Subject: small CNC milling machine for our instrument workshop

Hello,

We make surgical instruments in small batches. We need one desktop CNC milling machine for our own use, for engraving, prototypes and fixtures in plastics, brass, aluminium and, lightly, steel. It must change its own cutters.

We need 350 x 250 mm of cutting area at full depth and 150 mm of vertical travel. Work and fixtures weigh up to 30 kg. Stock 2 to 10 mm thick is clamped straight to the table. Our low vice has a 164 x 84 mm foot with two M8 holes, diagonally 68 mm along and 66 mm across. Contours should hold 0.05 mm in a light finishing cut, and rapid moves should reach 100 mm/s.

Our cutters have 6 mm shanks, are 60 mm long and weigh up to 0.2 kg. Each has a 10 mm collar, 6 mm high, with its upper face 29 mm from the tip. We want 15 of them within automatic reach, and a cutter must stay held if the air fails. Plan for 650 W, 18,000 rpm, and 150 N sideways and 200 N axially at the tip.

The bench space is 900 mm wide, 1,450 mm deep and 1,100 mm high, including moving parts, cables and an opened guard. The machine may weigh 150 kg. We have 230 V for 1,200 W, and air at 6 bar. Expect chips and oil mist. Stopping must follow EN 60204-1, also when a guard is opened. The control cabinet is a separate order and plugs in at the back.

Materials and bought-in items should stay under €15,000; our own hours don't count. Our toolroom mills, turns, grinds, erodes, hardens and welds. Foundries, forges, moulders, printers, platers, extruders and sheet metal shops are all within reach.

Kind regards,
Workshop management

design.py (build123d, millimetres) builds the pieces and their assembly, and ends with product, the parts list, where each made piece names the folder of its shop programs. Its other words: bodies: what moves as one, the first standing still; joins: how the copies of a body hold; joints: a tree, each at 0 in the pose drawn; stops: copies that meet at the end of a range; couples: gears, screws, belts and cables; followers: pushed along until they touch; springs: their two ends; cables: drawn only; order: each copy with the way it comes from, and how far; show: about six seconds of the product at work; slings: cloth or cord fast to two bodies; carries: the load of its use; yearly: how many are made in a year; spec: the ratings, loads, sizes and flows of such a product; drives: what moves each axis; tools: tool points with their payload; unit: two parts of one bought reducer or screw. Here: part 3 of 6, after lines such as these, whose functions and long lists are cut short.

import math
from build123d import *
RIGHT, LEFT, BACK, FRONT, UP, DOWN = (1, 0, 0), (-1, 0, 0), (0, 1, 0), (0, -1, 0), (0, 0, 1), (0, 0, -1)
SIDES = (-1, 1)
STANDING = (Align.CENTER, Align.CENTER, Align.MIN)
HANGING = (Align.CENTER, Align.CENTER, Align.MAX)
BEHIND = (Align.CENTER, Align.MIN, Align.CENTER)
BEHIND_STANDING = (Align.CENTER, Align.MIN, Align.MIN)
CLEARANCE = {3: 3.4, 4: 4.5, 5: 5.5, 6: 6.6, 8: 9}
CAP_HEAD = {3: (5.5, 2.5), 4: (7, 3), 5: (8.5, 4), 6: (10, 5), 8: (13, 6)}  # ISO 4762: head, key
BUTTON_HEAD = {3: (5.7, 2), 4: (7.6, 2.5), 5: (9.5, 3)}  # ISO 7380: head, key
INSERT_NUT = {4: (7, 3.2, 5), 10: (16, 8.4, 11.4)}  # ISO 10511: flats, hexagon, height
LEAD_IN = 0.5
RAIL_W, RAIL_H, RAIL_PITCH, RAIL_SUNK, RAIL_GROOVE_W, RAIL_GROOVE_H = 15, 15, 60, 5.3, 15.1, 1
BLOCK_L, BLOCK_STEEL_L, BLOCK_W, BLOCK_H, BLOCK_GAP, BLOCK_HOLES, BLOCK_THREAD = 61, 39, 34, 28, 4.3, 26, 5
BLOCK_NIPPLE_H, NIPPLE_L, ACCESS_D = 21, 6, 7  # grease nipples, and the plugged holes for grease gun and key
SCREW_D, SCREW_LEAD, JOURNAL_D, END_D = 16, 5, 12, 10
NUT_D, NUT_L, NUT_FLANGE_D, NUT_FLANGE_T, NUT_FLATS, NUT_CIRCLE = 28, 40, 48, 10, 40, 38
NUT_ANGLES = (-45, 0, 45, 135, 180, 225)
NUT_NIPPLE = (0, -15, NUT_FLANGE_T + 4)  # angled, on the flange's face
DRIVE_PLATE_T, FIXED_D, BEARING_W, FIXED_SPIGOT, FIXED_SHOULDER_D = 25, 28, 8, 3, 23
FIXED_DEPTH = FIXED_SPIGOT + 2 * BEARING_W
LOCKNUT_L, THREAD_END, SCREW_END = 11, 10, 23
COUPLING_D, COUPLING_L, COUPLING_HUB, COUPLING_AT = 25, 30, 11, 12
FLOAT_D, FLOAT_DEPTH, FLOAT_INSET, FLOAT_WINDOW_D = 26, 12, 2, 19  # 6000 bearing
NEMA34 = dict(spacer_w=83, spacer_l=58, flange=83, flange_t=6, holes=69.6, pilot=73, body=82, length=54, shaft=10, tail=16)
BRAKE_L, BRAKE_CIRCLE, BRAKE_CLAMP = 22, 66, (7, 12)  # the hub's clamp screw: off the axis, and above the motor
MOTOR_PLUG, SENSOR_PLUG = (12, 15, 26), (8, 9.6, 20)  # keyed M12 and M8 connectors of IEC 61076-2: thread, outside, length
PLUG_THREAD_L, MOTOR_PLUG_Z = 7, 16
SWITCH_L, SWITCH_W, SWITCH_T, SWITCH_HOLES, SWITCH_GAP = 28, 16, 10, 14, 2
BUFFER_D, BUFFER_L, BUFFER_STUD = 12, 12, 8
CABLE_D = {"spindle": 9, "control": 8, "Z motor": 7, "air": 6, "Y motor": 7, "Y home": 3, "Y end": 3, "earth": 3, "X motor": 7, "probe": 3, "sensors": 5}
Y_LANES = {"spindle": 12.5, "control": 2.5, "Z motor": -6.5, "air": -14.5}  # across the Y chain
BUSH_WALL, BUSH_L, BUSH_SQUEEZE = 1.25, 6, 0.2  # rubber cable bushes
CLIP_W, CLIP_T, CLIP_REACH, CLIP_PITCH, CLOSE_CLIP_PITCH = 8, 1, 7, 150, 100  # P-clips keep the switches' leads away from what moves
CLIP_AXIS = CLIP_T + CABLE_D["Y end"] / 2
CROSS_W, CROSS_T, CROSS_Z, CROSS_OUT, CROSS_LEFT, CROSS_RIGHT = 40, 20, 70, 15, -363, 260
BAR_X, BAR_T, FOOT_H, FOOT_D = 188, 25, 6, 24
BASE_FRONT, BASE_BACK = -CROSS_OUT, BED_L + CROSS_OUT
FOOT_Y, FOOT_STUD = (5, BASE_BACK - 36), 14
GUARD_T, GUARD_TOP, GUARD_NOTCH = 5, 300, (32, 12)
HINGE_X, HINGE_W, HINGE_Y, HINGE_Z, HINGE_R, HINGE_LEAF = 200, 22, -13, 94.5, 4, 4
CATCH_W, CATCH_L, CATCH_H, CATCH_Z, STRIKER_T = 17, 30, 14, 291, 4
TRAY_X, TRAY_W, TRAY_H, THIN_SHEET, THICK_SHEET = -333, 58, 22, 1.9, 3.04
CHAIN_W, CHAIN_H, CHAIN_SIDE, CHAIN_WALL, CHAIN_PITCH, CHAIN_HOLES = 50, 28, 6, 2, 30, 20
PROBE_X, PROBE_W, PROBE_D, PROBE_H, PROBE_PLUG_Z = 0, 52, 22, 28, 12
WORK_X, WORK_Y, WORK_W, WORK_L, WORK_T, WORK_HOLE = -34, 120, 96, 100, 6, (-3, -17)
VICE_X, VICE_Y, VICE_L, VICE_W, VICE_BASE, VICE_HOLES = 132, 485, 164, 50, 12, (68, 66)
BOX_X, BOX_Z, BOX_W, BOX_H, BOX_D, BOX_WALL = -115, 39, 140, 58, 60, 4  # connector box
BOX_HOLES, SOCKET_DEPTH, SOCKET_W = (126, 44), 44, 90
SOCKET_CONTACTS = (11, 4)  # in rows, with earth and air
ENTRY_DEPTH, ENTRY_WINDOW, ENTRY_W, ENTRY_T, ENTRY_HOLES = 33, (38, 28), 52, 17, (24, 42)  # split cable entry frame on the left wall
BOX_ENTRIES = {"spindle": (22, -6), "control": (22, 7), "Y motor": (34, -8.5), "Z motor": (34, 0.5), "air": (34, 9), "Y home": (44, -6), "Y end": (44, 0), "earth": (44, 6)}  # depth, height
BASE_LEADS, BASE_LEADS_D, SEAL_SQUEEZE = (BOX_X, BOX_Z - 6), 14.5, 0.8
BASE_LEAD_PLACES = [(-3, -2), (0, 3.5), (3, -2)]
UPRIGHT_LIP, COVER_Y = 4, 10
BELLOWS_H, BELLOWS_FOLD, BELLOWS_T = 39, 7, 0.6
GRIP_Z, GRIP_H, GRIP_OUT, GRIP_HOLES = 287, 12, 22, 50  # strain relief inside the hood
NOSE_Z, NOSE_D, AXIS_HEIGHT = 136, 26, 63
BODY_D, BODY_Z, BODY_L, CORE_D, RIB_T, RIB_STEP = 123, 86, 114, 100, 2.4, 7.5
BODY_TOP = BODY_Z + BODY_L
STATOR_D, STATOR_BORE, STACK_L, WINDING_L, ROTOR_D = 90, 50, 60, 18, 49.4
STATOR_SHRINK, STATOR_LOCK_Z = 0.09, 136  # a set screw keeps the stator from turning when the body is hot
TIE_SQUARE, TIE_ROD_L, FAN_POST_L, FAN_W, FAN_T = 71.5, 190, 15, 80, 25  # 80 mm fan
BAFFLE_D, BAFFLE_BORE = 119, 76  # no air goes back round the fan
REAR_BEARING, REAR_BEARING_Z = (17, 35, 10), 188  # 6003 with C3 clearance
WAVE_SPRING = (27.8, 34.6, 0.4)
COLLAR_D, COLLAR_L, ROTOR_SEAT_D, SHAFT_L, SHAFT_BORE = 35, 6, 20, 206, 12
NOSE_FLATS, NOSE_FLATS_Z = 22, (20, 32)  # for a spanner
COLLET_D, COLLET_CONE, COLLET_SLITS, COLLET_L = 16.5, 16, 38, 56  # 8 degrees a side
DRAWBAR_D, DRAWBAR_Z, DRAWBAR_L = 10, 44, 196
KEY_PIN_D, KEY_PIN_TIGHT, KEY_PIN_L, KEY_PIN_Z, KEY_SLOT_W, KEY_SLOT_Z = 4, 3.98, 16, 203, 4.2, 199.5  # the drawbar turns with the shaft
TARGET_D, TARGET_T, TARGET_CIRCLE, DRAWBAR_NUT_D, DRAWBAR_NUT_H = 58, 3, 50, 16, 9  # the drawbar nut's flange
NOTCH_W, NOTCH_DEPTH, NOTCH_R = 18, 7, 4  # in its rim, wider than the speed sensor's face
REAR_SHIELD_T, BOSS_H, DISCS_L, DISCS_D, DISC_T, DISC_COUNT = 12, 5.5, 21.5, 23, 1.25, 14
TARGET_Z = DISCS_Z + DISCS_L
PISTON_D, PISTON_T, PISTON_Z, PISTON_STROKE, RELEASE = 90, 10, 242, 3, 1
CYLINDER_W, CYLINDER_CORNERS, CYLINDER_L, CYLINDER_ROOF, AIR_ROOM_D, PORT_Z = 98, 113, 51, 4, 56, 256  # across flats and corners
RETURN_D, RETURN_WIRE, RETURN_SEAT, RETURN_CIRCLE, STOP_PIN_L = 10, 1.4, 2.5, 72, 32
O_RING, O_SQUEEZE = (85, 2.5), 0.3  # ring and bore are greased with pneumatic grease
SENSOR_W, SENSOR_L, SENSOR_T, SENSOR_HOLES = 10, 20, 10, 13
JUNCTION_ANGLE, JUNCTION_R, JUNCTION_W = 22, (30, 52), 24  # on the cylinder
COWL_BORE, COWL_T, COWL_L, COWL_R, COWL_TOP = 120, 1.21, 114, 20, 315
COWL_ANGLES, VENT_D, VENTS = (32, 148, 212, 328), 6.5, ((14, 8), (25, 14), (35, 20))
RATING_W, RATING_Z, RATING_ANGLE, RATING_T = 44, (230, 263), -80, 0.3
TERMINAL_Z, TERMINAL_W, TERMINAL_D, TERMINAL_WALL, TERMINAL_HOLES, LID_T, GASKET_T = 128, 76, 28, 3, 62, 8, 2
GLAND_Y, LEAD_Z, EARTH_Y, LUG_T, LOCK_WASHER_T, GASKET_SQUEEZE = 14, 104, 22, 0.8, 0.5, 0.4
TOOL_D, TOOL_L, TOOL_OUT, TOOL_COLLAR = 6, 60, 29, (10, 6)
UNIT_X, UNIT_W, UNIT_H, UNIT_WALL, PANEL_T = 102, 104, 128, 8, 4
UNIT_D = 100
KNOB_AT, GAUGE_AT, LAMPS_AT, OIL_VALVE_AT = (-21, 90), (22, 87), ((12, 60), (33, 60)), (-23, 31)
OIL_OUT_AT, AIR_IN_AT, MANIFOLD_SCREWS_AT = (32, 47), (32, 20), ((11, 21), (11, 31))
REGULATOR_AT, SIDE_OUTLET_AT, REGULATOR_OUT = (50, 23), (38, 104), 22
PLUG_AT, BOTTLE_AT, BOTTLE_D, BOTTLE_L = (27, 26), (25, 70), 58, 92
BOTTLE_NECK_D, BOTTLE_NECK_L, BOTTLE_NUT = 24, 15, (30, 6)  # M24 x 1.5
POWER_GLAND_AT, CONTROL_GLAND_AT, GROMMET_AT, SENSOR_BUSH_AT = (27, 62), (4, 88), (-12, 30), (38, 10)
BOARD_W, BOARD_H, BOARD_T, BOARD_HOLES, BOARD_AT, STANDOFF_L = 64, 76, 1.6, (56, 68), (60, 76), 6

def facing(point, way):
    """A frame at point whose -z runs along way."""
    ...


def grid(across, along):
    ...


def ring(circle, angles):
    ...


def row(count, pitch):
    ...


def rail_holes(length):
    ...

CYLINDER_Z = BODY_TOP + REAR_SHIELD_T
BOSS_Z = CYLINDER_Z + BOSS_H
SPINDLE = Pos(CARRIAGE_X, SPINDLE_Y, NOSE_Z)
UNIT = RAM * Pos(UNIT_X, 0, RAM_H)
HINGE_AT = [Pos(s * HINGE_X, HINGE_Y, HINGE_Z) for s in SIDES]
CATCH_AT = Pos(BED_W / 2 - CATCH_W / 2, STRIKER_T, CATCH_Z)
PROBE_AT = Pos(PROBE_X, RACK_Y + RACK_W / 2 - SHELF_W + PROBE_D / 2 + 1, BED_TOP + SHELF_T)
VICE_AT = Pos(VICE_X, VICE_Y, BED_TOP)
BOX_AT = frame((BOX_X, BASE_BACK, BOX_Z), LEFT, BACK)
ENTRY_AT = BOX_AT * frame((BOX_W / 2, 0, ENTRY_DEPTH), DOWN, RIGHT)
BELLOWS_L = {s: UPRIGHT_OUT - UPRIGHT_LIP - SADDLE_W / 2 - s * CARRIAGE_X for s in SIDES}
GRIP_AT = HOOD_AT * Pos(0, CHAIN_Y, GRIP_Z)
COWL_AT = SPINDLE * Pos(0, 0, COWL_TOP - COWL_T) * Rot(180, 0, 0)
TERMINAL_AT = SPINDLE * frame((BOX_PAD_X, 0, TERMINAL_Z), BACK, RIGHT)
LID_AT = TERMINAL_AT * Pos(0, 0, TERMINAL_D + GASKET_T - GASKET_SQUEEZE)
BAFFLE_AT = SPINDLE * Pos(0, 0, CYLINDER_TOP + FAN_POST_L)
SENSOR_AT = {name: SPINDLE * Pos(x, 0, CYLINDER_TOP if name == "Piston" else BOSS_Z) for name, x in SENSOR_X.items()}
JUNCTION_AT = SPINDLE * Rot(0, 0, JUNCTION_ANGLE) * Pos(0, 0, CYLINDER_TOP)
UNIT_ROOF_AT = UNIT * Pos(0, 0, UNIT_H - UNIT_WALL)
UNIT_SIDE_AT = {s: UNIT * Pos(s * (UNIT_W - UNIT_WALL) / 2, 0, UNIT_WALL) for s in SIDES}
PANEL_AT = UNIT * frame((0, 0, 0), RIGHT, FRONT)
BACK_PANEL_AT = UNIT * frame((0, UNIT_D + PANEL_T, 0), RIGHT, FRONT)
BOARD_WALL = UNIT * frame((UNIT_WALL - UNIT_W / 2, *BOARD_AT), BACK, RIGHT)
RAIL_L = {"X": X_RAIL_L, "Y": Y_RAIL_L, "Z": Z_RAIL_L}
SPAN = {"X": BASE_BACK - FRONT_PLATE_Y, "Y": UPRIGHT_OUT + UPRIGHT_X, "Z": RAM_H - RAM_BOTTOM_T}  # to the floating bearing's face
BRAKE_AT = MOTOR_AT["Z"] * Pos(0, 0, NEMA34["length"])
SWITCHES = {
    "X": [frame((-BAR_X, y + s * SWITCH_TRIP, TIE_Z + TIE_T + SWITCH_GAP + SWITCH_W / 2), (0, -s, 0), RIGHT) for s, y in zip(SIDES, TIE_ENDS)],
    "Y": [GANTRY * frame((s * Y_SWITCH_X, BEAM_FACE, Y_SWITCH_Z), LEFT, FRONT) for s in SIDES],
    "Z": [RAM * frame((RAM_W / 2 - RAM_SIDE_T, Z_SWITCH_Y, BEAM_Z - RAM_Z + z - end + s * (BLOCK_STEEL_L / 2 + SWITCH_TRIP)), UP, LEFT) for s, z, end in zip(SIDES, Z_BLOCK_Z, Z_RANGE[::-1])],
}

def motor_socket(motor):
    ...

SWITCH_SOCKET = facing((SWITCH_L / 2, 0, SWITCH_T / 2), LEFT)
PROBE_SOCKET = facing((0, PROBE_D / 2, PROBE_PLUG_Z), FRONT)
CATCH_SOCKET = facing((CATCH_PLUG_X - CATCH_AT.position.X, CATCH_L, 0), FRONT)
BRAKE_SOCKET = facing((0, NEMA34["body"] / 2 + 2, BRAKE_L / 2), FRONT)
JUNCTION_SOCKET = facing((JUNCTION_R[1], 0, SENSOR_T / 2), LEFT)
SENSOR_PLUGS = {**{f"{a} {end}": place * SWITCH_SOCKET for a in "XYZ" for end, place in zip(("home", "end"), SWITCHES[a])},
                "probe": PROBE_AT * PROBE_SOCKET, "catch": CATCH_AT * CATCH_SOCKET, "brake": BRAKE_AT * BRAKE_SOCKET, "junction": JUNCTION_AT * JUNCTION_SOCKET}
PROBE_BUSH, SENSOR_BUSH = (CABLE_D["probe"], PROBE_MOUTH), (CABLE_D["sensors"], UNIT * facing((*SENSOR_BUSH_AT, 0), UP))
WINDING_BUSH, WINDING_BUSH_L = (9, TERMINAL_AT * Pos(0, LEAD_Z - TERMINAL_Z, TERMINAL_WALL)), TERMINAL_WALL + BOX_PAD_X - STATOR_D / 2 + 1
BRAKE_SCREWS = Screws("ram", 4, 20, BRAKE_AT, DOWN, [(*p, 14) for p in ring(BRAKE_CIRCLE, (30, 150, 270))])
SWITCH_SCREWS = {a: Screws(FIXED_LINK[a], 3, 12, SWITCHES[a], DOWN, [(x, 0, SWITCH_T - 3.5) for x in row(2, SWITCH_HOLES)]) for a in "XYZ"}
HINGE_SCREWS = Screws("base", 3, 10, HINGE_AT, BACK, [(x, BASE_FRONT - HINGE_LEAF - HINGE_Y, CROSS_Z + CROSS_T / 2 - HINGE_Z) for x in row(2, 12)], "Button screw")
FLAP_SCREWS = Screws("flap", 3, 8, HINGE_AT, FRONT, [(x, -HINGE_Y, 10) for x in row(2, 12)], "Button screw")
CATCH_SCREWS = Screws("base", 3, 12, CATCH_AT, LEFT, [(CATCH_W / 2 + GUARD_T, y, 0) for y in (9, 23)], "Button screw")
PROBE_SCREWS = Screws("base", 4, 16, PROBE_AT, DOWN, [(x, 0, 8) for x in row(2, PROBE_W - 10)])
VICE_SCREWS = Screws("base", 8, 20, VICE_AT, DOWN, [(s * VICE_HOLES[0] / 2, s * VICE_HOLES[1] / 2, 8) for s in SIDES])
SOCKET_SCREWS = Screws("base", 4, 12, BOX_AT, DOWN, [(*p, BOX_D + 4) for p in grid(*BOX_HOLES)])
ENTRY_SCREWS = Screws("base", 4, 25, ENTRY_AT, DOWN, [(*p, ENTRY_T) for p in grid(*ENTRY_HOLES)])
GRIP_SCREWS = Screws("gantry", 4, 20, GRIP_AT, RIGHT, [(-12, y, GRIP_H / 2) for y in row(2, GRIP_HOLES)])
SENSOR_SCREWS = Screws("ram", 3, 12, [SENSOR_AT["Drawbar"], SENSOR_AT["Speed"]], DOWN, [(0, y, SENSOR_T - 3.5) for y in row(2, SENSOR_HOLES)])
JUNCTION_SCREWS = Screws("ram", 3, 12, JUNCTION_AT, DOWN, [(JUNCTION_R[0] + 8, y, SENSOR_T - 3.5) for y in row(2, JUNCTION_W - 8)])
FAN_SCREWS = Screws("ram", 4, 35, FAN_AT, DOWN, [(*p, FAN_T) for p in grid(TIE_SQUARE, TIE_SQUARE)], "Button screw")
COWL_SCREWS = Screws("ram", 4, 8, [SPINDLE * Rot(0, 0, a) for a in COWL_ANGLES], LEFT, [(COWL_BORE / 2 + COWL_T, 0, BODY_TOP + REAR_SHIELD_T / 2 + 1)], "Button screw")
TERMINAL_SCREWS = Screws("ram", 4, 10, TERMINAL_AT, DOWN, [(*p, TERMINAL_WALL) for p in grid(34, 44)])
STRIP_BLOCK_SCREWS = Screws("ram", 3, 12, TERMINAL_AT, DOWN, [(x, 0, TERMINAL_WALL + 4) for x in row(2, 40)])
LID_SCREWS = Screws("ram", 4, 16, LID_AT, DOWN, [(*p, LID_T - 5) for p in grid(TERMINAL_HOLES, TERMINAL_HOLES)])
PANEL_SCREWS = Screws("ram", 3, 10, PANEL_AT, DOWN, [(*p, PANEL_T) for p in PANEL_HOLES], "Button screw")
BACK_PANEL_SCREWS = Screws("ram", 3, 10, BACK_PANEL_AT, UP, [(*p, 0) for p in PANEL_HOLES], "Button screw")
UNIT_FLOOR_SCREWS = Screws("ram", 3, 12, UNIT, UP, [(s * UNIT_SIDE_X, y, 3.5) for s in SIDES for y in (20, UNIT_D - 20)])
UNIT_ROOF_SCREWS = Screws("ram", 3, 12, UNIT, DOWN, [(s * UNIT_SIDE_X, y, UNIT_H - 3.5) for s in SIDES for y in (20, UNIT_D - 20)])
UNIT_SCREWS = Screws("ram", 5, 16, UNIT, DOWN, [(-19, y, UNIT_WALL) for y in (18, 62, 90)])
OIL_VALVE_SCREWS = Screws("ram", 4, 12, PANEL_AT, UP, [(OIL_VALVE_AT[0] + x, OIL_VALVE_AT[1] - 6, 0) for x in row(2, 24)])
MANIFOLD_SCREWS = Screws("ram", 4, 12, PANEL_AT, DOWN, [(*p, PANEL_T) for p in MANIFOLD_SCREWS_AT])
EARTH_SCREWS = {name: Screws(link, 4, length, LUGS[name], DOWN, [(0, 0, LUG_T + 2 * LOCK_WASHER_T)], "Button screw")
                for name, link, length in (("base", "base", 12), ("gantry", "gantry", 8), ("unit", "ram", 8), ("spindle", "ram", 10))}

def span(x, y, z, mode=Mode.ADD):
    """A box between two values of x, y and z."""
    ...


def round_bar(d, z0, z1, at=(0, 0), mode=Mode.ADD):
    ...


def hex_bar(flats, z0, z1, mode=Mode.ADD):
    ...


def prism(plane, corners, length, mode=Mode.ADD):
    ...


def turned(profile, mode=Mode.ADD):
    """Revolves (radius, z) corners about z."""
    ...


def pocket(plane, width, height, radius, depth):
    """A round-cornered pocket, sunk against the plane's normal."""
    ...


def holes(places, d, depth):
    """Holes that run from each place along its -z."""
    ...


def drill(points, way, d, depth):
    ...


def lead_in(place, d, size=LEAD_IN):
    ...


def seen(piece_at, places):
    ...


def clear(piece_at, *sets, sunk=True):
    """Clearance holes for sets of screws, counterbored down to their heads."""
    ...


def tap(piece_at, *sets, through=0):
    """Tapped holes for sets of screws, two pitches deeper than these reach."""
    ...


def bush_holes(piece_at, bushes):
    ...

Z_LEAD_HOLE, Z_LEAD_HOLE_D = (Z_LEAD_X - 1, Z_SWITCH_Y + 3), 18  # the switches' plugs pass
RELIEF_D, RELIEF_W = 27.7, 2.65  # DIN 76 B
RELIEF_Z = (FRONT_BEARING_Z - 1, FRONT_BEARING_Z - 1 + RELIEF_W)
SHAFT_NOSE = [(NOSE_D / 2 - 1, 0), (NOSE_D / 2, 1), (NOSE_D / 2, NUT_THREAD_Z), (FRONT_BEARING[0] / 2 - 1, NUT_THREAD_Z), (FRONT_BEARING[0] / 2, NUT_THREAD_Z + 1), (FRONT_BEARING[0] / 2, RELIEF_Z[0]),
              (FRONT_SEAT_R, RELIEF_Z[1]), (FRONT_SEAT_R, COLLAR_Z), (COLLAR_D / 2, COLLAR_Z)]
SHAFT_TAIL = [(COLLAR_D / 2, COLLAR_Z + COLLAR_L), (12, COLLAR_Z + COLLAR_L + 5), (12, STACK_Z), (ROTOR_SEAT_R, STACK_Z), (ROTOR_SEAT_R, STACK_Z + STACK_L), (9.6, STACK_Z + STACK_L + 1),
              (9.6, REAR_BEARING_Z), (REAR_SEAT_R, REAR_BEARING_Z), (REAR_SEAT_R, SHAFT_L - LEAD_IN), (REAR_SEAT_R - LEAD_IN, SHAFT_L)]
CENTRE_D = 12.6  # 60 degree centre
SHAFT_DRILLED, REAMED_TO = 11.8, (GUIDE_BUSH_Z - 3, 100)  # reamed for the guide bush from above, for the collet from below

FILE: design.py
SHAFT_INSIDE = [(CENTRE_D / 2, SHAFT_L), (SHAFT_BORE / 2, SHAFT_L - (CENTRE_D - SHAFT_BORE) / 2 * math.tan(math.radians(60))), (SHAFT_BORE / 2, REAMED_TO[0]), (SHAFT_DRILLED / 2, REAMED_TO[0]),
                (SHAFT_DRILLED / 2, REAMED_TO[1]), (SHAFT_BORE / 2, REAMED_TO[1]), (SHAFT_BORE / 2, COLLET_CONE), (COLLET_D / 2, 0)]


def make_spindle_shaft():  # it is balanced with its rotor before the bearings go on
    with BuildPart() as shaft:
        turned(SHAFT_NOSE + SHAFT_TAIL + SHAFT_INSIDE)
        turned([(RELIEF_D / 2, RELIEF_Z[0]), (COLLAR_D, RELIEF_Z[0]), (COLLAR_D, RELIEF_Z[1]), (RELIEF_D / 2, RELIEF_Z[1])], Mode.SUBTRACT)
        for s in SIDES:
            span((s * NOSE_FLATS / 2, s * NOSE_D), (-NOSE_D, NOSE_D), NOSE_FLATS_Z, Mode.SUBTRACT)
        with BuildSketch(Plane.YZ):
            with Locations((0, SHAFT_L)):
                SlotOverall(2 * (SHAFT_L - KEY_SLOT_Z), KEY_SLOT_W, rotation=90)
        extrude(amount=NOSE_D, both=True, mode=Mode.SUBTRACT)
    return shaft.part


DRAWBAR_NECK_D, DRAWBAR_NECK_L = 6, 2.5
DRAWBAR_SHOULDERS = (COLLET_L - DRAWBAR_Z, TARGET_Z - DRAWBAR_Z)  # collet and nut are tightened against them, which sets the discs' length


def drawbar_end(end, shoulder, way):
    """An M8 stud, from its tip to its shoulder."""
    neck = shoulder - way * DRAWBAR_NECK_L
    return [(0, end), (3.2, end), (4, end + way * 0.8), (4, neck), (DRAWBAR_NECK_D / 2, neck), (DRAWBAR_NECK_D / 2, shoulder), (DRAWBAR_D / 2, shoulder)]


DRAWBAR_ENDS = (drawbar_end(0, DRAWBAR_SHOULDERS[0], 1), drawbar_end(DRAWBAR_L, DRAWBAR_SHOULDERS[1], -1))


def make_drawbar():
    with BuildPart() as bar:
        turned(DRAWBAR_ENDS[0] + DRAWBAR_ENDS[1][::-1])
        drill([(DRAWBAR_D / 2, 0, KEY_PIN_Z - DRAWBAR_Z)], LEFT, KEY_PIN_TIGHT, DRAWBAR_D)
    return bar.part


DRAWBAR_NUT_OUTSIDE = [(TARGET_D / 2, 0), (TARGET_D / 2, TARGET_T), (DRAWBAR_NUT_D / 2, TARGET_T), (DRAWBAR_NUT_D / 2, DRAWBAR_NUT_H - 1), (DRAWBAR_NUT_D / 2 - 1, DRAWBAR_NUT_H)]


def make_drawbar_nut():  # one sensor reads the flange's height, another counts its notches, which also take a pronged key
    with BuildPart() as nut:
        turned([(4, 0), *DRAWBAR_NUT_OUTSIDE, (4, DRAWBAR_NUT_H)])
        for s in SIDES:
            pocket(Plane(Pos(0, s * TARGET_D / 2, TARGET_T)), NOTCH_W, 2 * NOTCH_DEPTH, NOTCH_R, TARGET_T)
    return nut.part


CYLINDER_AT = SPINDLE * Pos(0, 0, CYLINDER_Z)
PORT_R = CYLINDER_W / 2
CYLINDER_BORE_L = PISTON_Z + PISTON_T - CYLINDER_Z
SENSOR_LEAD_Z, SENSOR_LEAD_HOLE = BOSS_Z + SENSOR_T / 2, 6.5


def make_release_cylinder():  # the cooling air passes its flats
    with BuildPart() as cylinder:
        with BuildSketch():
            Rectangle(CYLINDER_W, CYLINDER_W)
            Rectangle(CYLINDER_CORNERS, CYLINDER_CORNERS, rotation=45, mode=Mode.INTERSECT)
        extrude(amount=CYLINDER_L)
        round_bar(PISTON_D, 0, CYLINDER_BORE_L, mode=Mode.SUBTRACT)
        round_bar(AIR_ROOM_D, 0, CYLINDER_L - CYLINDER_ROOF, mode=Mode.SUBTRACT)
        lead_in(facing((0, 0, 0), UP), PISTON_D, 1)
        drill([(*p, 0) for p in grid(TIE_SQUARE, TIE_SQUARE)], UP, CLEARANCE[4], CYLINDER_L)
        tap(CYLINDER_AT, JUNCTION_SCREWS)
        holes(seen(CYLINDER_AT, [SENSOR_AT["Piston"]]), 8, CYLINDER_L - CYLINDER_BORE_L)  # M8 x 1
        drill([(PORT_R, 0, PORT_Z - CYLINDER_Z)], LEFT, 5, PORT_R)  # M5 air port
        drill([(0, PORT_R, SENSOR_LEAD_Z - CYLINDER_Z)], FRONT, SENSOR_LEAD_HOLE, PORT_R)  # for the sensors' leads, and as a vent
    return cylinder.part


PISTON_R, O_GROOVE_D, O_GROOVE_W = PISTON_D / 2 - 0.04, PISTON_D - 2 * (O_RING[1] - O_SQUEEZE), 3.3
SKIRT_BORE, SKIRT_L = 85, 8


def make_release_piston():
    with BuildPart() as piston:
        round_bar(2 * PISTON_R, -SKIRT_L, PISTON_T)
        chamfer(piston.edges().filter_by(GeomType.CIRCLE), LEAD_IN)
        turned([(r, (PISTON_T + s * O_GROOVE_W) / 2) for r, s in ((O_GROOVE_D / 2, -1), (PISTON_D, -1), (PISTON_D, 1), (O_GROOVE_D / 2, 1))], Mode.SUBTRACT)
        round_bar(SKIRT_BORE, -SKIRT_L, 0, mode=Mode.SUBTRACT)
    return piston.part


RETURN_Z = BOSS_Z - RETURN_SEAT
RETURN_L = PISTON_Z - RETURN_Z


def make_return_spring():  # ten coils, 68 N as fitted; the four lift the piston against 165 N of a dry seal
    with BuildPart() as spring:
        round_bar(RETURN_D, 0, RETURN_L)
        round_bar(RETURN_D - 2 * RETURN_WIRE, 0, RETURN_L, mode=Mode.SUBTRACT)
    return spring.part


def make_fan_baffle():
    with BuildPart() as baffle:
        round_bar(BAFFLE_D, 0, THIN_SHEET)
        round_bar(BAFFLE_BORE, 0, THIN_SHEET, mode=Mode.SUBTRACT)
        clear(BAFFLE_AT, FAN_SCREWS, sunk=False)
    return baffle.part


def make_cowl():
    with BuildPart() as cowl:
        round_bar(COWL_BORE + 2 * COWL_T, -COWL_T, COWL_L - COWL_T)
        fillet(cowl.edges().group_by(Axis.Z)[0], COWL_R + COWL_T)
        offset(amount=-COWL_T, openings=cowl.faces().sort_by(Axis.Z)[-1])
        drill([(*p, 0) for r, count in VENTS for p in ring(2 * r, row(count, 360 / count))], DOWN, VENT_D, COWL_T)
        clear(COWL_AT, COWL_SCREWS, sunk=False)
        drill([(COWL_BORE / 2 + COWL_T, 0, COWL_TOP - COWL_T - PORT_Z)], LEFT, 9, 5)
        holes(seen(COWL_AT, [SENSOR_PLUGS["junction"] * Pos(0, 0, 10)]), 11, 5)
    return cowl.part


def terminal_room(depth):
    """The room in the terminal box and its lid, with a lug in each corner."""
    with BuildSketch(Plane.XY.offset(depth)) as room:
        Rectangle(TERMINAL_W - 2 * TERMINAL_WALL - 4, TERMINAL_HOLES - 12)
        Rectangle(TERMINAL_HOLES - 12, TERMINAL_W - 2 * TERMINAL_WALL - 4)
        fillet(room.vertices().filter_by(lambda v: max(abs(v.X), abs(v.Y)) > TERMINAL_HOLES / 2), 5)
    return room.sketch


def terminal_outline():
    with BuildSketch() as outline:
        RectangleRounded(TERMINAL_W, TERMINAL_W, 5)
    return outline.sketch


def make_terminal_box():
    with BuildPart() as box:
        extrude(terminal_outline(), amount=TERMINAL_D)
        extrude(terminal_room(TERMINAL_WALL), amount=TERMINAL_D, mode=Mode.SUBTRACT)
        clear(TERMINAL_AT, TERMINAL_SCREWS, STRIP_BLOCK_SCREWS, EARTH_SCREWS["spindle"], sunk=False)
        tap(TERMINAL_AT, LID_SCREWS)
        bush_holes(TERMINAL_AT, [WINDING_BUSH])
        drill([(GLAND_Y, TERMINAL_W / 2, TERMINAL_D / 2 + 1)], FRONT, 16, 10)  # M16 x 1.5
    return box.part


def make_terminal_gasket():
    with BuildPart() as gasket:
        extrude(terminal_outline(), amount=GASKET_T)
        extrude(terminal_room(0), amount=GASKET_T, mode=Mode.SUBTRACT)
        clear(TERMINAL_AT * Pos(0, 0, TERMINAL_D), LID_SCREWS, sunk=False)
    return gasket.part


def make_terminal_lid():
    with BuildPart() as lid:
        extrude(terminal_outline(), amount=LID_T)
        extrude(terminal_room(0), amount=LID_T - TERMINAL_WALL, mode=Mode.SUBTRACT)
        clear(LID_AT, LID_SCREWS)
    return lid.part


# ================================================================ made pieces: top unit
def make_unit_floor():
    with BuildPart() as floor:
        Box(UNIT_W, UNIT_D, UNIT_WALL, align=BEHIND_STANDING)
        clear(UNIT, UNIT_FLOOR_SCREWS, UNIT_SCREWS)
        tap(UNIT, PANEL_SCREWS, BACK_PANEL_SCREWS, EARTH_SCREWS["unit"])
        drill([(*PLUG_AT, 0)], UP, 16, UNIT_WALL)  # M16 x 1.5
        drill([(*BOTTLE_AT, 0)], UP, BOTTLE_NECK_D + 1, UNIT_WALL)
        drill([(Z_LEAD_HOLE[0] - UNIT_X, Z_LEAD_HOLE[1], 0)], UP, Z_LEAD_HOLE_D, UNIT_WALL)
        bush_holes(UNIT, [SENSOR_BUSH])
    return floor.part


def make_unit_roof():
    with BuildPart() as roof:
        Box(UNIT_W, UNIT_D, UNIT_WALL, align=BEHIND_STANDING)
        clear(UNIT_ROOF_AT, UNIT_ROOF_SCREWS)
        tap(UNIT_ROOF_AT, PANEL_SCREWS, BACK_PANEL_SCREWS)
    return roof.part


def make_unit_side(side):
    at = UNIT_SIDE_AT[side]
    with BuildPart() as wall:
        Box(UNIT_WALL, UNIT_D, UNIT_H - 2 * UNIT_WALL, align=BEHIND_STANDING)
        tap(at, PANEL_SCREWS, BACK_PANEL_SCREWS, UNIT_FLOOR_SCREWS, UNIT_ROOF_SCREWS)
        if side < 0:
            holes(seen(at, [BOARD_WALL * Pos(*p) for p in grid(*BOARD_HOLES)]), 3, UNIT_WALL)
        else:
            for (y, z), d in ((REGULATOR_AT, 10), (SIDE_OUTLET_AT, 5)):  # M10 x 1, M5
                drill([(UNIT_WALL / 2, y, z - UNIT_WALL)], LEFT, d, UNIT_WALL)
    return wall.part


def make_left_unit_side():
    return make_unit_side(-1)


def make_right_unit_side():
    return make_unit_side(1)


OIL_VALVE_PORTS = ((OIL_VALVE_AT[0] - 8, OIL_VALVE_AT[1] + 9), (OIL_VALVE_AT[0] + 8, OIL_VALVE_AT[1] + 9), (OIL_VALVE_AT[0] + 1, OIL_VALVE_AT[1] + 25))  # in, out and lead


def make_front_panel():
    with BuildPart() as panel:
        Box(UNIT_W, UNIT_H, PANEL_T, align=BEHIND_STANDING)
        clear(PANEL_AT, PANEL_SCREWS, OIL_VALVE_SCREWS, MANIFOLD_SCREWS, sunk=False)
        drill([(*GAUGE_AT, 0)], UP, 30, PANEL_T)  # M30 x 1.5
        drill([(*p, 0) for p in (KNOB_AT, OIL_OUT_AT, AIR_IN_AT)], UP, 10, PANEL_T)  # M10 x 1
        drill([(*p, 0) for p in LAMPS_AT], UP, 6, PANEL_T)
        drill([(*p, 0) for p in OIL_VALVE_PORTS], UP, 6.5, PANEL_T)
    return panel.part


def make_back_panel():
    with BuildPart() as panel:
        Box(UNIT_W, UNIT_H, PANEL_T, align=BEHIND_STANDING)
        clear(BACK_PANEL_AT, BACK_PANEL_SCREWS, sunk=False)
        drill([(*p, 0) for p in (POWER_GLAND_AT, CONTROL_GLAND_AT)], UP, 16, PANEL_T)  # M16 x 1.5
        drill([(*GROMMET_AT, 0)], UP, 18, PANEL_T)
    return panel.part


def make_head_board():
    with BuildPart() as board:
        Box(BOARD_W, BOARD_H, BOARD_T, align=STANDING)
        drill([(*p, 0) for p in grid(*BOARD_HOLES)], UP, 3.2, BOARD_T)
    return board.part


# ================================================================ bought pieces: fasteners
def threaded_shank(size, length):
    tip = 0.12 * size if size < 6 else 0.6
    return [(0, -length), (size / 2 - tip, -length), (size / 2, tip - length), (size / 2, 0)]


def make_screw(size, length, head):
    with BuildPart() as screw:
        if head == "Screw":
            d, key = CAP_HEAD[size]
            turned([*threaded_shank(size, length), (d / 2, 0), (d / 2, 0.9 * size), (d / 2 - 0.08 * size, size), (0, size)])
            hex_bar(key, 0.45 * size, size, Mode.SUBTRACT)
        else:
            d, key = BUTTON_HEAD[size]
            turned([*threaded_shank(size, length), (d / 2, 0), (d / 2, 0.08 * size), (0.43 * d, 0.28 * size), (0.24 * d, 0.55 * size), (0, 0.55 * size)])
            hex_bar(key, 0.2 * size, size, Mode.SUBTRACT)
    return screw.part


def make_set_screw(size, length):
    with BuildPart() as screw:
        turned([*threaded_shank(size, length), (0, 0)])
        hex_bar(size / 2, -size / 2, 0, Mode.SUBTRACT)
    return screw.part


def make_dowel(d, length):
    with BuildPart() as pin:
        Cylinder(d / 2, length, align=STANDING)
        chamfer(pin.edges().filter_by(GeomType.CIRCLE), d / 10)
    return pin.part


def make_ring(inside, outside, height):
    with BuildPart() as piece:
        round_bar(outside, 0, height)
        round_bar(inside, 0, height, mode=Mode.SUBTRACT)
    return piece.part


def make_hex_nut(size, flats, height):
    with BuildPart() as nut:
        hex_bar(flats, 0, height)
        round_bar(size, 0, height, mode=Mode.SUBTRACT)
    return nut.part


def make_insert_nut(size):
    flats, hexagon, height = INSERT_NUT[size]
    with BuildPart() as nut:
        hex_bar(flats, 0, hexagon)
        turned([(0, hexagon), (0.47 * flats, hexagon), (0.47 * flats, height - 0.07 * flats), (0.4 * flats, height), (0, height)])
        round_bar(size, 0, height, mode=Mode.SUBTRACT)
    return nut.part


def make_locknut(size, outside, nose, height):
    """A shaft nut whose nose bears on the inner ring alone."""
    with BuildPart() as nut:
        turned([(size / 2, 0), (nose / 2, 0), (nose / 2, 1), (outside / 2, 2), (outside / 2, height), (size / 2, height)])
        with PolarLocations(outside / 2, 4):
            Box(3, 4, 2 * height, mode=Mode.SUBTRACT)
    return nut.part


def make_tie_rod():
    with BuildPart() as rod:
        round_bar(4, -TIE_ROD_L, 0)
    return rod.part


def make_standoff():
    with BuildPart() as standoff:
        hex_bar(5.5, 0, STANDOFF_L)
        round_bar(3, -6, 0)
        round_bar(3, 0.8, STANDOFF_L, mode=Mode.SUBTRACT)
    return standoff.part


def make_circlip():  # DIN 471, 10 x 1
    with BuildPart() as clip:
        round_bar(13.4, 0, 1)
        round_bar(END_D - 0.4, 0, 1, mode=Mode.SUBTRACT)
        span((0, 8), (-0.8, 0.8), (0, 1), Mode.SUBTRACT)
    return clip.part


def make_foot():
    with BuildPart() as foot:
        round_bar(FOOT_D, -FOOT_H, -3)
        hex_bar(17, -3, 0)
        round_bar(8, 0, FOOT_STUD)
    return foot.part


def make_buffer(d, length):
    with BuildPart() as buffer:
        turned([(0, -BUFFER_STUD), (2, -BUFFER_STUD), (2, 0), (d / 2, 0), (d / 2, length - 2), (d / 2 - 1.5, length), (0, length)])
    return buffer.part


def make_gland(size, flats, height, cable):
    with BuildPart() as gland:
        hex_bar(flats, 0, 3.5)
        turned([(0, -8), (size / 2, -8), (size / 2, 5.5), (0.56 * flats, 5.5), (0.56 * flats, height - 5), (0.4 * flats, height), (0, height)])
        round_bar(cable, -8, height, mode=Mode.SUBTRACT)
    return gland.part


def make_bush(cable, length=BUSH_L):
    hole = cable / 2 + BUSH_WALL
    with BuildPart() as bush:
        turned([(cable / 2, 1.5), (hole + 0.75, 1.5), (hole + 0.75, 0), (hole + BUSH_SQUEEZE, 0), (hole + BUSH_SQUEEZE, 1 - length), (hole - 0.4, -length), (cable / 2, -length)])
    return bush.part


def make_lead_seal():
    with BuildPart() as seal:
        r = BASE_LEADS_D / 2
        turned([(0, 1.5), (r + 1.5, 1.5), (r + 1.5, 0), (r + SEAL_SQUEEZE, 0), (r + SEAL_SQUEEZE, -8), (r - 0.4, -10), (0, -10)])
        drill([(*p, 1.5) for p in BASE_LEAD_PLACES], DOWN, 3, 12)
    return seal.part


def make_entry_frame():
    with BuildPart() as entry:
        with BuildSketch():
            RectangleRounded(ENTRY_W, ENTRY_W, 4)
        extrude(amount=ENTRY_T)
        for name, (depth, height) in BOX_ENTRIES.items():
            drill([(ENTRY_DEPTH - depth, height, 0)], UP, CABLE_D[name], ENTRY_T)
        clear(ENTRY_AT, ENTRY_SCREWS, sunk=False)
    return entry.part


def make_hole_plug():
    r = ACCESS_D / 2
    with BuildPart() as plug:
        turned([(0, 1), (r + 0.5, 1), (r + 1, 0), (r + BUSH_SQUEEZE, 0), (r + BUSH_SQUEEZE, -4), (r - 0.4, -5), (0, -5)])
    return plug.part


def socket_stub(place, plug):
    """A connector's threaded half, on the part that it serves."""
    with Locations(place):
        Cylinder(plug[0] / 2, 3, align=HANGING)
        Cylinder(plug[0] / 2, PLUG_THREAD_L, align=STANDING)


def make_plug(plug, cable):
    size, outside, length = plug
    with BuildPart() as body:
        turned([(cable / 2, PLUG_THREAD_L), (size / 2, PLUG_THREAD_L), (size / 2, 1), (outside / 2, 1), (outside / 2, 0.7 * length), (0.33 * outside, length), (cable / 2, length)])
    return body.part


def make_earth_lug():
    with BuildPart() as lug:
        round_bar(8, 0, LUG_T)
        span((-1.5, 1.5), (-8, 0), (0, LUG_T))
        span((-1.5, 1.5), (-9, -5.2), (0, 3))
        round_bar(4.3, 0, LUG_T, mode=Mode.SUBTRACT)
    return lug.part


def make_cable_grip():
    with BuildPart() as grip:
        span((-GRIP_OUT - 7, 0), (-GRIP_HOLES / 2 - 6, GRIP_HOLES / 2 + 6), (0, GRIP_H))
        for name, lane in Y_LANES.items():
            drill([(-GRIP_OUT, -lane, 0)], UP, CABLE_D[name], GRIP_H)
        clear(GRIP_AT, GRIP_SCREWS)
    return grip.part


def make_lead_clip():
    with BuildPart() as clip:
        with BuildSketch(Plane.YZ):
            Rectangle(CLIP_REACH + CLIP_W / 2, 2 * CLIP_T, align=(Align.MAX, Align.MIN))
            with Locations((0, CLIP_AXIS)):
                Circle(CLIP_AXIS)
                Circle(CLIP_AXIS - CLIP_T, mode=Mode.SUBTRACT)
        extrude(amount=CLIP_W / 2, both=True)
        round_bar(CLEARANCE[3], 0, 2 * CLIP_T, (0, -CLIP_REACH), Mode.SUBTRACT)
    return clip.part


def make_grommet():
    with BuildPart() as grommet:
        turned([(7, 1.5), (10.5, 1.5), (10.5, 0), (9, 0), (9, -PANEL_T), (9.7, -PANEL_T), (9, -PANEL_T - 1.5), (7, -PANEL_T - 1.5)])
    return grommet.part


# ================================================================ bought pieces: guides and drives
def rail_section(play=0):
    half = [(RAIL_W / 2, 0), (RAIL_W / 2, 4), (RAIL_W / 2 - 2, 6), (RAIL_W / 2 - 2, 9), (RAIL_W / 2, 11), (RAIL_W / 2, RAIL_H - 1.5), (RAIL_W / 2 - 1.5, RAIL_H)]
    half = [(y + play, z + play * (z > 12)) for y, z in half]
    return half + [(-y, z) for y, z in half[::-1]]


def make_rail(axis):
    length = RAIL_L[axis]
    with BuildPart() as rail:
        prism(Plane.YZ.offset(-length / 2), rail_section(), length)
        tops = [(x, 0, RAIL_H) for x in rail_holes(length)]
        drill(tops, DOWN, CLEARANCE[4], RAIL_H)
        drill(tops, DOWN, 7.5, RAIL_SUNK)
    return rail.part


def nipple(place):
    with Locations(place):
        Cylinder(3, NIPPLE_L / 3, align=STANDING)
        Cylinder(2, NIPPLE_L, align=STANDING)


def make_guide_block():
    with BuildPart() as block:
        span((-BLOCK_STEEL_L / 2, BLOCK_STEEL_L / 2), (-BLOCK_W / 2, BLOCK_W / 2), (BLOCK_GAP, BLOCK_H))
        span((-BLOCK_L / 2, BLOCK_L / 2), (0.5 - BLOCK_W / 2, BLOCK_W / 2 - 0.5), (BLOCK_GAP, BLOCK_H - 1))  # end caps with wipers
        prism(Plane.YZ.offset(-BLOCK_L / 2), rail_section(0.04), BLOCK_L, Mode.SUBTRACT)
        nipple(facing((BLOCK_L / 2, 0, BLOCK_NIPPLE_H), LEFT))
        drill([(*p, BLOCK_H) for p in grid(BLOCK_HOLES, BLOCK_HOLES)], DOWN, 4, BLOCK_THREAD + 1.5)
    return block.part


def make_ball_screw(axis):
    far = -SPAN[axis] - FLOAT_INSET
    clip = far - BEARING_W
    with BuildPart() as screw:
        turned([(0, clip - 3.5), (END_D / 2 - 0.5, clip - 3.5), (END_D / 2, clip - 3), (END_D / 2, clip - 1.1), (END_D / 2 - 0.2, clip - 1.1), (END_D / 2 - 0.2, clip), (END_D / 2, clip),
                (END_D / 2, far), (7, far), (SCREW_D / 2, far + 1), (SCREW_D / 2, -FIXED_DEPTH), (JOURNAL_D / 2, -FIXED_DEPTH), (JOURNAL_D / 2, THREAD_END), (END_D / 2, THREAD_END),
                (END_D / 2, SCREW_END - 0.5), (END_D / 2 - 0.5, SCREW_END), (0, SCREW_END)])
    return screw.part


def make_ball_nut():
    with BuildPart() as nut:
        round_bar(NUT_FLANGE_D, 0, NUT_FLANGE_T)
        Box(NUT_FLANGE_D, NUT_FLATS - 0.4, 2 * NUT_FLANGE_T, mode=Mode.INTERSECT)
        round_bar(NUT_D - 0.03, -NUT_L, 0)
        round_bar(SCREW_D + 0.1, -NUT_L, NUT_FLANGE_T, mode=Mode.SUBTRACT)
        drill([(*p, 0) for p in ring(NUT_CIRCLE, NUT_ANGLES)], UP, CLEARANCE[5], NUT_FLANGE_T)
        span((-3.5, 3.5), (NUT_NIPPLE[1], NUT_NIPPLE[1] + 6), (NUT_FLANGE_T, NUT_NIPPLE[2] + 3.5))
        nipple(facing(NUT_NIPPLE, BACK))
    return nut.part


def make_bearing_ring(bore, outside, width, outer):
    """One ring of a ball bearing; the outer one takes in the balls and seals."""
    land, edge = bore / 2 + 0.16 * (outside - bore), 0.3
    race = [(land, 0.3 * width), (land - 1, 0.4 * width), (land - 1, 0.6 * width), (land, 0.7 * width)]
    with BuildPart() as bearing:
        if outer:
            lip = outside / 2 - 0.16 * (outside - bore)
            turned([(land + 0.02, 0.3), (lip, 0.3), (lip, 0), (outside / 2 - edge, 0), (outside / 2, edge), (outside / 2, width - edge), (outside / 2 - edge, width), (lip, width),
                    (lip, width - 0.3), (land + 0.02, width - 0.3), *[(r + 0.02, z) for r, z in race[::-1]]])
        else:
            turned([(bore / 2, edge), (bore / 2 + edge, 0), (land, 0), *race, (land, width), (bore / 2 + edge, width), (bore / 2, width - edge)])
    return bearing.part


def make_coupling(shaft):
    with BuildPart() as coupling:
        round_bar(COUPLING_D, 0, COUPLING_L)
        turned([(11.5, COUPLING_HUB), (13, COUPLING_HUB), (13, COUPLING_L - COUPLING_HUB), (11.5, COUPLING_L - COUPLING_HUB)], Mode.SUBTRACT)
        round_bar(END_D, 0, COUPLING_HUB, mode=Mode.SUBTRACT)
        round_bar(shaft, COUPLING_HUB, COUPLING_L, mode=Mode.SUBTRACT)
        for z in (0, COUPLING_L - COUPLING_HUB):
            span((0, COUPLING_D), (-0.5, 0.5), (z, z + COUPLING_HUB), Mode.SUBTRACT)
            drill([(8, COUPLING_D / 2, z + COUPLING_HUB / 2)], FRONT, 5.5, 7)
    return coupling.part


def make_stepper(motor):
    with BuildPart() as stator:
        with BuildSketch():
            RectangleRounded(motor["flange"], motor["flange"], 4)
        extrude(amount=motor["flange_t"])
        round_bar(motor["body"], 0, motor["length"])
        if not motor["tail"]:
            fillet(stator.edges().group_by(Axis.Z)[-1], 4)
        round_bar(motor["pilot"] - 0.04, -1.6, 0)
        socket_stub(motor_socket(motor), MOTOR_PLUG)
        drill([(*p, 0) for p in grid(motor["holes"], motor["holes"])], UP, CLEARANCE[5], motor["flange_t"])
        round_bar(motor["body"] / 2 + 0.6, 12, motor["length"] - 12, mode=Mode.SUBTRACT)
        round_bar(motor["shaft"] + 0.06, -1.6, motor["length"] - 4 + motor["tail"], mode=Mode.SUBTRACT)
        if motor["tail"]:
            drill([(*p, motor["length"]) for p in ring(BRAKE_CIRCLE, (30, 150, 270))], DOWN, 4, 8)
    return stator.part


def make_stepper_rotor(motor):
    with BuildPart() as rotor:
        round_bar(motor["shaft"], SCREW_END + 4 - motor["spacer_l"], motor["length"] + (motor["tail"] or -5))
        round_bar(motor["body"] / 2, 12.1, motor["length"] - 12.1)
    return rotor.part


def make_brake():
    with BuildPart() as brake:
        round_bar(NEMA34["body"], 0, BRAKE_L)
        chamfer(brake.edges().group_by(Axis.Z)[-1], 1.5)
        round_bar(52, 2, 7.2, mode=Mode.SUBTRACT)
        round_bar(22, 0, NEMA34["tail"] + 1, mode=Mode.SUBTRACT)
        drill([(-NEMA34["body"] / 2, *BRAKE_CLAMP)], RIGHT, 5, NEMA34["body"] / 2)  # a key reaches the hub's clamp screw
        socket_stub(BRAKE_SOCKET, SENSOR_PLUG)
        clear(BRAKE_AT, BRAKE_SCREWS)
    return brake.part


def make_brake_disc():
    with BuildPart() as disc:
        round_bar(50, 2.1, 7.1)
        round_bar(21, 1, NEMA34["tail"])
        round_bar(NEMA34["shaft"], 1, NEMA34["tail"], mode=Mode.SUBTRACT)
        span((-0.5, 0.5), (0, 10.5), (1, NEMA34["tail"]), Mode.SUBTRACT)  # clamp hub
        drill([(-10.5, *BRAKE_CLAMP)], RIGHT, 3.8, 6.5)
    return disc.part


def make_cable_tie():
    with BuildPart() as tie:
        round_bar(NEMA34["body"] + 2.4, 0, 5)
        span((-4, 4), (NEMA34["body"] / 2, NEMA34["body"] / 2 + 5), (-1, 6))
        round_bar(NEMA34["body"], -1, 6, mode=Mode.SUBTRACT)
    return tie.part


def make_limit_switch():
    with BuildPart() as switch:
        Box(SWITCH_L, SWITCH_W, SWITCH_T, align=STANDING)
        socket_stub(SWITCH_SOCKET, SENSOR_PLUG)
        clear(SWITCHES["X"][0], SWITCH_SCREWS["X"])
    return switch.part


def make_bellows(side):
    length = BELLOWS_L[side]
    folds = 2 * round(length / BELLOWS_FOLD / 2)
    crests = [(k * (length - BELLOWS_T) / folds + (BELLOWS_T - length) / 2, (COVER_Y / 2 - 1) * (1 if k % 2 else -1)) for k in range(folds + 1)]
    with BuildPart() as bellows:
        prism(Plane.XY.offset(-BELLOWS_H / 2), [(x, y - BELLOWS_T / 2) for x, y in crests] + [(x, y + BELLOWS_T / 2) for x, y in crests[::-1]], BELLOWS_H)
        with Locations(*[(s * (length - BELLOWS_T) / 2, 0) for s in SIDES]):  # self-adhesive end frames
            Box(BELLOWS_T, COVER_Y - 1, BELLOWS_H)
    return bellows.part


def make_chain(radius, runs):
    """A cable chain about the middle of its loop: the fixed run below, the moving run above."""
    bends = round(math.pi * radius / CHAIN_PITCH)
    straight = lambda run, z, turn, shift: [Location((run - (k + shift) * CHAIN_PITCH, z), turn) for k in range(1, int(run / CHAIN_PITCH - shift) + 1)]
    curved = lambda shift: [Rot(0, 0, 180 * (k + shift) / bends) * Pos(0, radius) for k in range(bends) if k + shift]
    joints, middles = (straight(runs[0], -radius, 180, s) + straight(runs[1], radius, 0, s) + curved(s) for s in (0, 0.5))
    with BuildPart() as chain:
        with BuildSketch(Plane.XZ) as side:
            Circle(radius + CHAIN_H / 2)
            Circle(radius - CHAIN_H / 2, mode=Mode.SUBTRACT)
            Rectangle(4 * radius, 4 * radius, align=(Align.MIN, Align.CENTER), mode=Mode.SUBTRACT)
            for run, z in zip(runs, (-radius, radius)):
                with Locations((0, z)):
                    Rectangle(run, CHAIN_H, align=(Align.MIN, Align.CENTER))
            with Locations(*[j * Pos(0, s * CHAIN_H / 2) for j in joints for s in SIDES]):
                RegularPolygon(4, 4, mode=Mode.SUBTRACT)
            with Locations(*joints):
                Circle(2.5, mode=Mode.SUBTRACT)
        extrude(amount=CHAIN_W / 2, both=True)
        Box(20 * radius, CHAIN_W - 2 * CHAIN_SIDE, 4 * radius, mode=Mode.SUBTRACT)
        with BuildSketch(Plane.XZ):
            with Locations(*[m * Pos(0, s * (CHAIN_H / 2 - CHAIN_WALL / 2 - 0.6)) for m in middles for s in SIDES]):
                Rectangle(13, CHAIN_WALL)
            with Locations(*[(run - CHAIN_PITCH / 2, z + (CHAIN_WALL - CHAIN_H) / 2) for run, z in zip(runs, (-radius, radius))]):
                Rectangle(CHAIN_PITCH - 10, CHAIN_WALL)
        extrude(amount=CHAIN_W / 2 - CHAIN_SIDE / 2, both=True)
        drill([(run - CHAIN_PITCH / 2, s * CHAIN_HOLES / 2, z - CHAIN_H / 2) for run, z in zip(runs, (-radius, radius)) for s in SIDES], UP, CLEARANCE[4], CHAIN_WALL)
    return chain.part

# ================================================================ bought pieces: base
def make_hinge_base():
    front = BASE_FRONT - HINGE_Y
    with BuildPart() as hinge:
        span((-HINGE_W / 2, HINGE_W / 2), (front - HINGE_LEAF, front), (CROSS_Z + 2 - HINGE_Z, 0))
        with Locations(Rot(0, 90, 0)):
            Cylinder(HINGE_R, HINGE_W)
            Cylinder(HINGE_R + 0.3, 8.2, mode=Mode.SUBTRACT)
            Cylinder(1.5, HINGE_W)
        clear(HINGE_AT[0], HINGE_SCREWS, sunk=False)
    return hinge.part


def make_hinge_leaf():
    back = -GUARD_T - HINGE_Y
    with BuildPart() as leaf:
        span((-HINGE_W / 2, HINGE_W / 2), (back - HINGE_LEAF, back), (1, 15))
        span((-4, 4), (0, back), (0, HINGE_R))
        with Locations(Rot(0, 90, 0)):
            Cylinder(HINGE_R, 8)
            Cylinder(1.55, 8, mode=Mode.SUBTRACT)
        tap(HINGE_AT[0], FLAP_SCREWS)
    return leaf.part


def make_catch():
    with BuildPart() as catch:
        Box(CATCH_W, CATCH_L, CATCH_H, align=BEHIND)
        socket_stub(CATCH_SOCKET, SENSOR_PLUG)
        tap(CATCH_AT, CATCH_SCREWS)
    return catch.part


def make_tool():
    """A 6 mm end mill with its stop collar, from the collar's top."""
    with BuildPart() as tool:
        round_bar(TOOL_D, -TOOL_OUT, TOOL_L - TOOL_OUT)
        chamfer(tool.edges().group_by(Axis.Z)[-1], LEAD_IN)
        round_bar(TOOL_COLLAR[0], -TOOL_COLLAR[1], 0)
        with BuildSketch(Plane.XY.offset(-TOOL_OUT)):
            with Locations(*[(s * 2.2, s * 1.8) for s in SIDES]):
                Circle(1.8)
        extrude(amount=16, mode=Mode.SUBTRACT)
    return tool.part


def make_probe():
    with BuildPart() as probe:
        Box(PROBE_W, PROBE_D, PROBE_H, align=STANDING)
        fillet(probe.edges().filter_by(Axis.Z), 3)
        round_bar(16, PROBE_H, PROBE_H + 8)
        socket_stub(PROBE_SOCKET, SENSOR_PLUG)
        clear(PROBE_AT, PROBE_SCREWS)
    return probe.part


def make_work():
    with BuildPart() as work:
        Box(WORK_W, WORK_L, WORK_T, align=STANDING)
        drill([(*WORK_HOLE, WORK_T)], DOWN, TOOL_D, WORK_T / 2)
    return work.part


def make_vice():
    y = (-VICE_W / 2, VICE_W / 2)
    with BuildPart() as vice:
        Box(VICE_L, VICE_W, VICE_BASE, align=STANDING)
        Box(VICE_L, VICE_HOLES[1] + 18, 8, align=STANDING)
        span((5 - VICE_L / 2, -18), y, (0, 44))
        span((VICE_L / 2 - 26, VICE_L / 2), y, (0, 31))
        drill([(VICE_L / 2, 0, 22)], LEFT, 10.1, 26)
        clear(VICE_AT, VICE_SCREWS, sunk=False)
    return vice.part


def make_vice_jaw():
    with BuildPart() as jaw:
        span((2, 50), (-VICE_W / 2, VICE_W / 2), (VICE_BASE, 35))
        with Locations(facing((50, 0, 22), LEFT)):
            Cylinder(5, VICE_L / 2 - 48, align=STANDING)
    return jaw.part


def make_machine_socket():
    with BuildPart() as socket:
        Box(BOX_W, BOX_H, 4, align=STANDING)
        Box(SOCKET_W, 32, SOCKET_DEPTH, align=HANGING)
        Box(108, 42, 28, align=STANDING)
        pocket(Plane.XY.offset(28), 100, 34, 3, 18)
        with Locations((0, 0, 10)):
            with GridLocations(8, 8, *SOCKET_CONTACTS):
                Box(2, 2, 10, align=STANDING)
        span((46, 50), (10, 17), (10, 28))  # key
        clear(BOX_AT * Pos(0, 0, BOX_D), SOCKET_SCREWS, sunk=False)
    return socket.part


# ================================================================ bought pieces: spindle
def make_stator():
    with BuildPart() as stator:
        round_bar(STATOR_D - 7, -WINDING_L, STACK_L + WINDING_L)
        round_bar(STATOR_BORE + 4, -WINDING_L, STACK_L + WINDING_L, mode=Mode.SUBTRACT)
        fillet(stator.edges().filter_by(GeomType.CIRCLE), 5)
        round_bar(STATOR_D + STATOR_SHRINK, 0, STACK_L)  # shrunk in
        round_bar(STATOR_BORE, 0, STACK_L, mode=Mode.SUBTRACT)
    return stator.part


def make_cage_rotor():
    with BuildPart() as rotor:
        turned([(ROTOR_SEAT_D / 2, 0.3), (ROTOR_SEAT_D / 2 + 0.3, 0), (16, 0), (16, -7), (23, -7), (ROTOR_D / 2, 0), (ROTOR_D / 2, STACK_L), (23, STACK_L + 7), (16, STACK_L + 7), (16, STACK_L), (ROTOR_SEAT_D / 2, STACK_L)])
    return rotor.part


def make_preload_spring():
    gap = BODY_TOP - REAR_BEARING_Z - REAR_BEARING[2]
    inside, outside, thickness = WAVE_SPRING
    with BuildPart() as spring:
        for start in (0, 180):
            for angle in range(start, start + 181, 15):
                with BuildSketch(Plane(Rot(0, 0, angle) * Plane.XZ.location)):
                    with Locations(((inside + outside) / 4, gap / 2 + ((gap - thickness) / 2 + 0.1) * math.cos(math.radians(3 * angle)))):
                        Rectangle((outside - inside) / 2, thickness)
            loft(ruled=True)
    return spring.part


def make_disc_springs():
    step = (DISCS_L - DISC_T) / DISC_COUNT
    inner, outer = DRAWBAR_D / 2 + 0.1, DISCS_D / 2
    with BuildPart() as stack:
        round_bar(DISCS_D, 0, DISCS_L)
        round_bar(2 * inner, 0, DISCS_L, mode=Mode.SUBTRACT)
        for k in range(2, DISC_COUNT, 2):
            turned([(outer + 0.1, k * step + 0.3), (outer + 0.1, k * step + 0.8), (inner + 1.5, k * step + 0.55)], Mode.SUBTRACT)
    return stack.part


def make_collet():  # its jaws are set 0.3 open, and only their land grips; a pronged key turns it by the slits
    grip, pilot, relief, neck = TOOL_D / 2 - 0.01, SHAFT_BORE / 2 - 0.03, TOOL_D / 2 + 0.3, 4.5
    with BuildPart() as collet:
        turned([(grip + LEAD_IN, 0), (COLLET_D / 2, 0), (SHAFT_BORE / 2, COLLET_CONE), (neck, COLLET_CONE + 2), (neck, COLLET_SLITS), (pilot, COLLET_SLITS + 2), (pilot, COLLET_L),
                (4, COLLET_L), (4, DRAWBAR_Z - 2), (relief, DRAWBAR_Z - 2), (relief, COLLET_CONE), (grip, COLLET_CONE), (grip, LEAD_IN)])
        with PolarLocations(5, 3):
            Box(10, 0.6, COLLET_SLITS, align=STANDING, mode=Mode.SUBTRACT)
    return collet.part


def make_o_ring():
    with BuildPart() as o_ring:
        Torus((O_RING[0] + O_RING[1]) / 2, O_RING[1] / 2)
    return o_ring.part


def make_fan():
    with BuildPart() as fan:
        with BuildSketch(Plane.XY, Plane.XY.offset(FAN_T - 4)):
            RectangleRounded(FAN_W, FAN_W, 4)
        extrude(amount=4)
        round_bar(FAN_W - 0.4, 0, FAN_T)
        for corner in grid(TIE_SQUARE, TIE_SQUARE):
            round_bar(7, 0, FAN_T, at=corner)
        round_bar(FAN_W - 4, 0, FAN_T, mode=Mode.SUBTRACT)
        with PolarLocations(0, 2, angular_range=180):
            Box(FAN_W - 2, 4, 3, align=STANDING)
        round_bar(36, 0, 4)
        round_bar(26, 4, 18)
        drill([(*p, 0) for p in grid(TIE_SQUARE, TIE_SQUARE)], UP, CLEARANCE[4], FAN_T)
    return fan.part


def make_impeller():
    with BuildPart() as impeller:
        round_bar(36, 5, FAN_T - 2)
        with Locations(*[Rot(0, 0, a) * Pos(26, 0, 14.5) * Rot(40, 0, 0) for a in row(7, 360 / 7)]):
            Box(20, 20, 1.2)
        round_bar(26.1, 5, 18.1, mode=Mode.SUBTRACT)
    return impeller.part


def make_block_sensor():
    with BuildPart() as sensor:
        Box(SENSOR_W, SENSOR_L, SENSOR_T, align=STANDING)
        clear(SENSOR_AT["Speed"], SENSOR_SCREWS)
    return sensor.part


PISTON_SENSOR_L = CYLINDER_L - CYLINDER_BORE_L - 0.5


def make_piston_sensor():
    with BuildPart() as sensor:
        hex_bar(12, 0, SENSOR_T)
        round_bar(8, -PISTON_SENSOR_L, 0)
    return sensor.part


def make_junction():
    with BuildPart() as junction:
        span(JUNCTION_R, (-JUNCTION_W / 2, JUNCTION_W / 2), (0, SENSOR_T))
        socket_stub(JUNCTION_SOCKET, SENSOR_PLUG)
        clear(JUNCTION_AT, JUNCTION_SCREWS)
    return junction.part


def make_rating_plate():
    r = COWL_BORE / 2 + COWL_T
    with BuildPart() as plate:
        round_bar(2 * (r + RATING_T), *RATING_Z)
        round_bar(2 * r, *RATING_Z, mode=Mode.SUBTRACT)
        span((0, 2 * r), (-RATING_W / 2, RATING_W / 2), RATING_Z, Mode.INTERSECT)
    return plate.part


def make_terminal_strip():
    with BuildPart() as strip:
        Box(50, 14, 4, align=STANDING)
        Box(32, 14, 14, align=STANDING)
        drill([(x, 0, 0) for x in row(2, 40)], UP, CLEARANCE[3], 4)
        drill([(x, y, 14) for x in row(8, 3.8) for y in row(2, 7)], DOWN, 2.6, 3)
    return strip.part


def make_release_throttle():
    """From the cylinder's wall along x; the hose goes in from above."""
    out = BODY_D / 2 - PORT_R + 1
    with BuildPart() as valve:
        span((out, out + 18), (-9, 9), (-38, 5))
        fillet(valve.edges().filter_by(Axis.X), 4)
        round_bar(11, 5, 12, at=(out + 9, 0))
        with Locations(Rot(0, 90, 0)):
            Cylinder(4, out, align=STANDING)
            Cylinder(2.5, 6, align=HANGING)
        drill([(-6, 0, 0)], RIGHT, 2.5, out + 16)
        drill([(out + 9, 0, 12)], DOWN, 4, 13)
    return valve.part
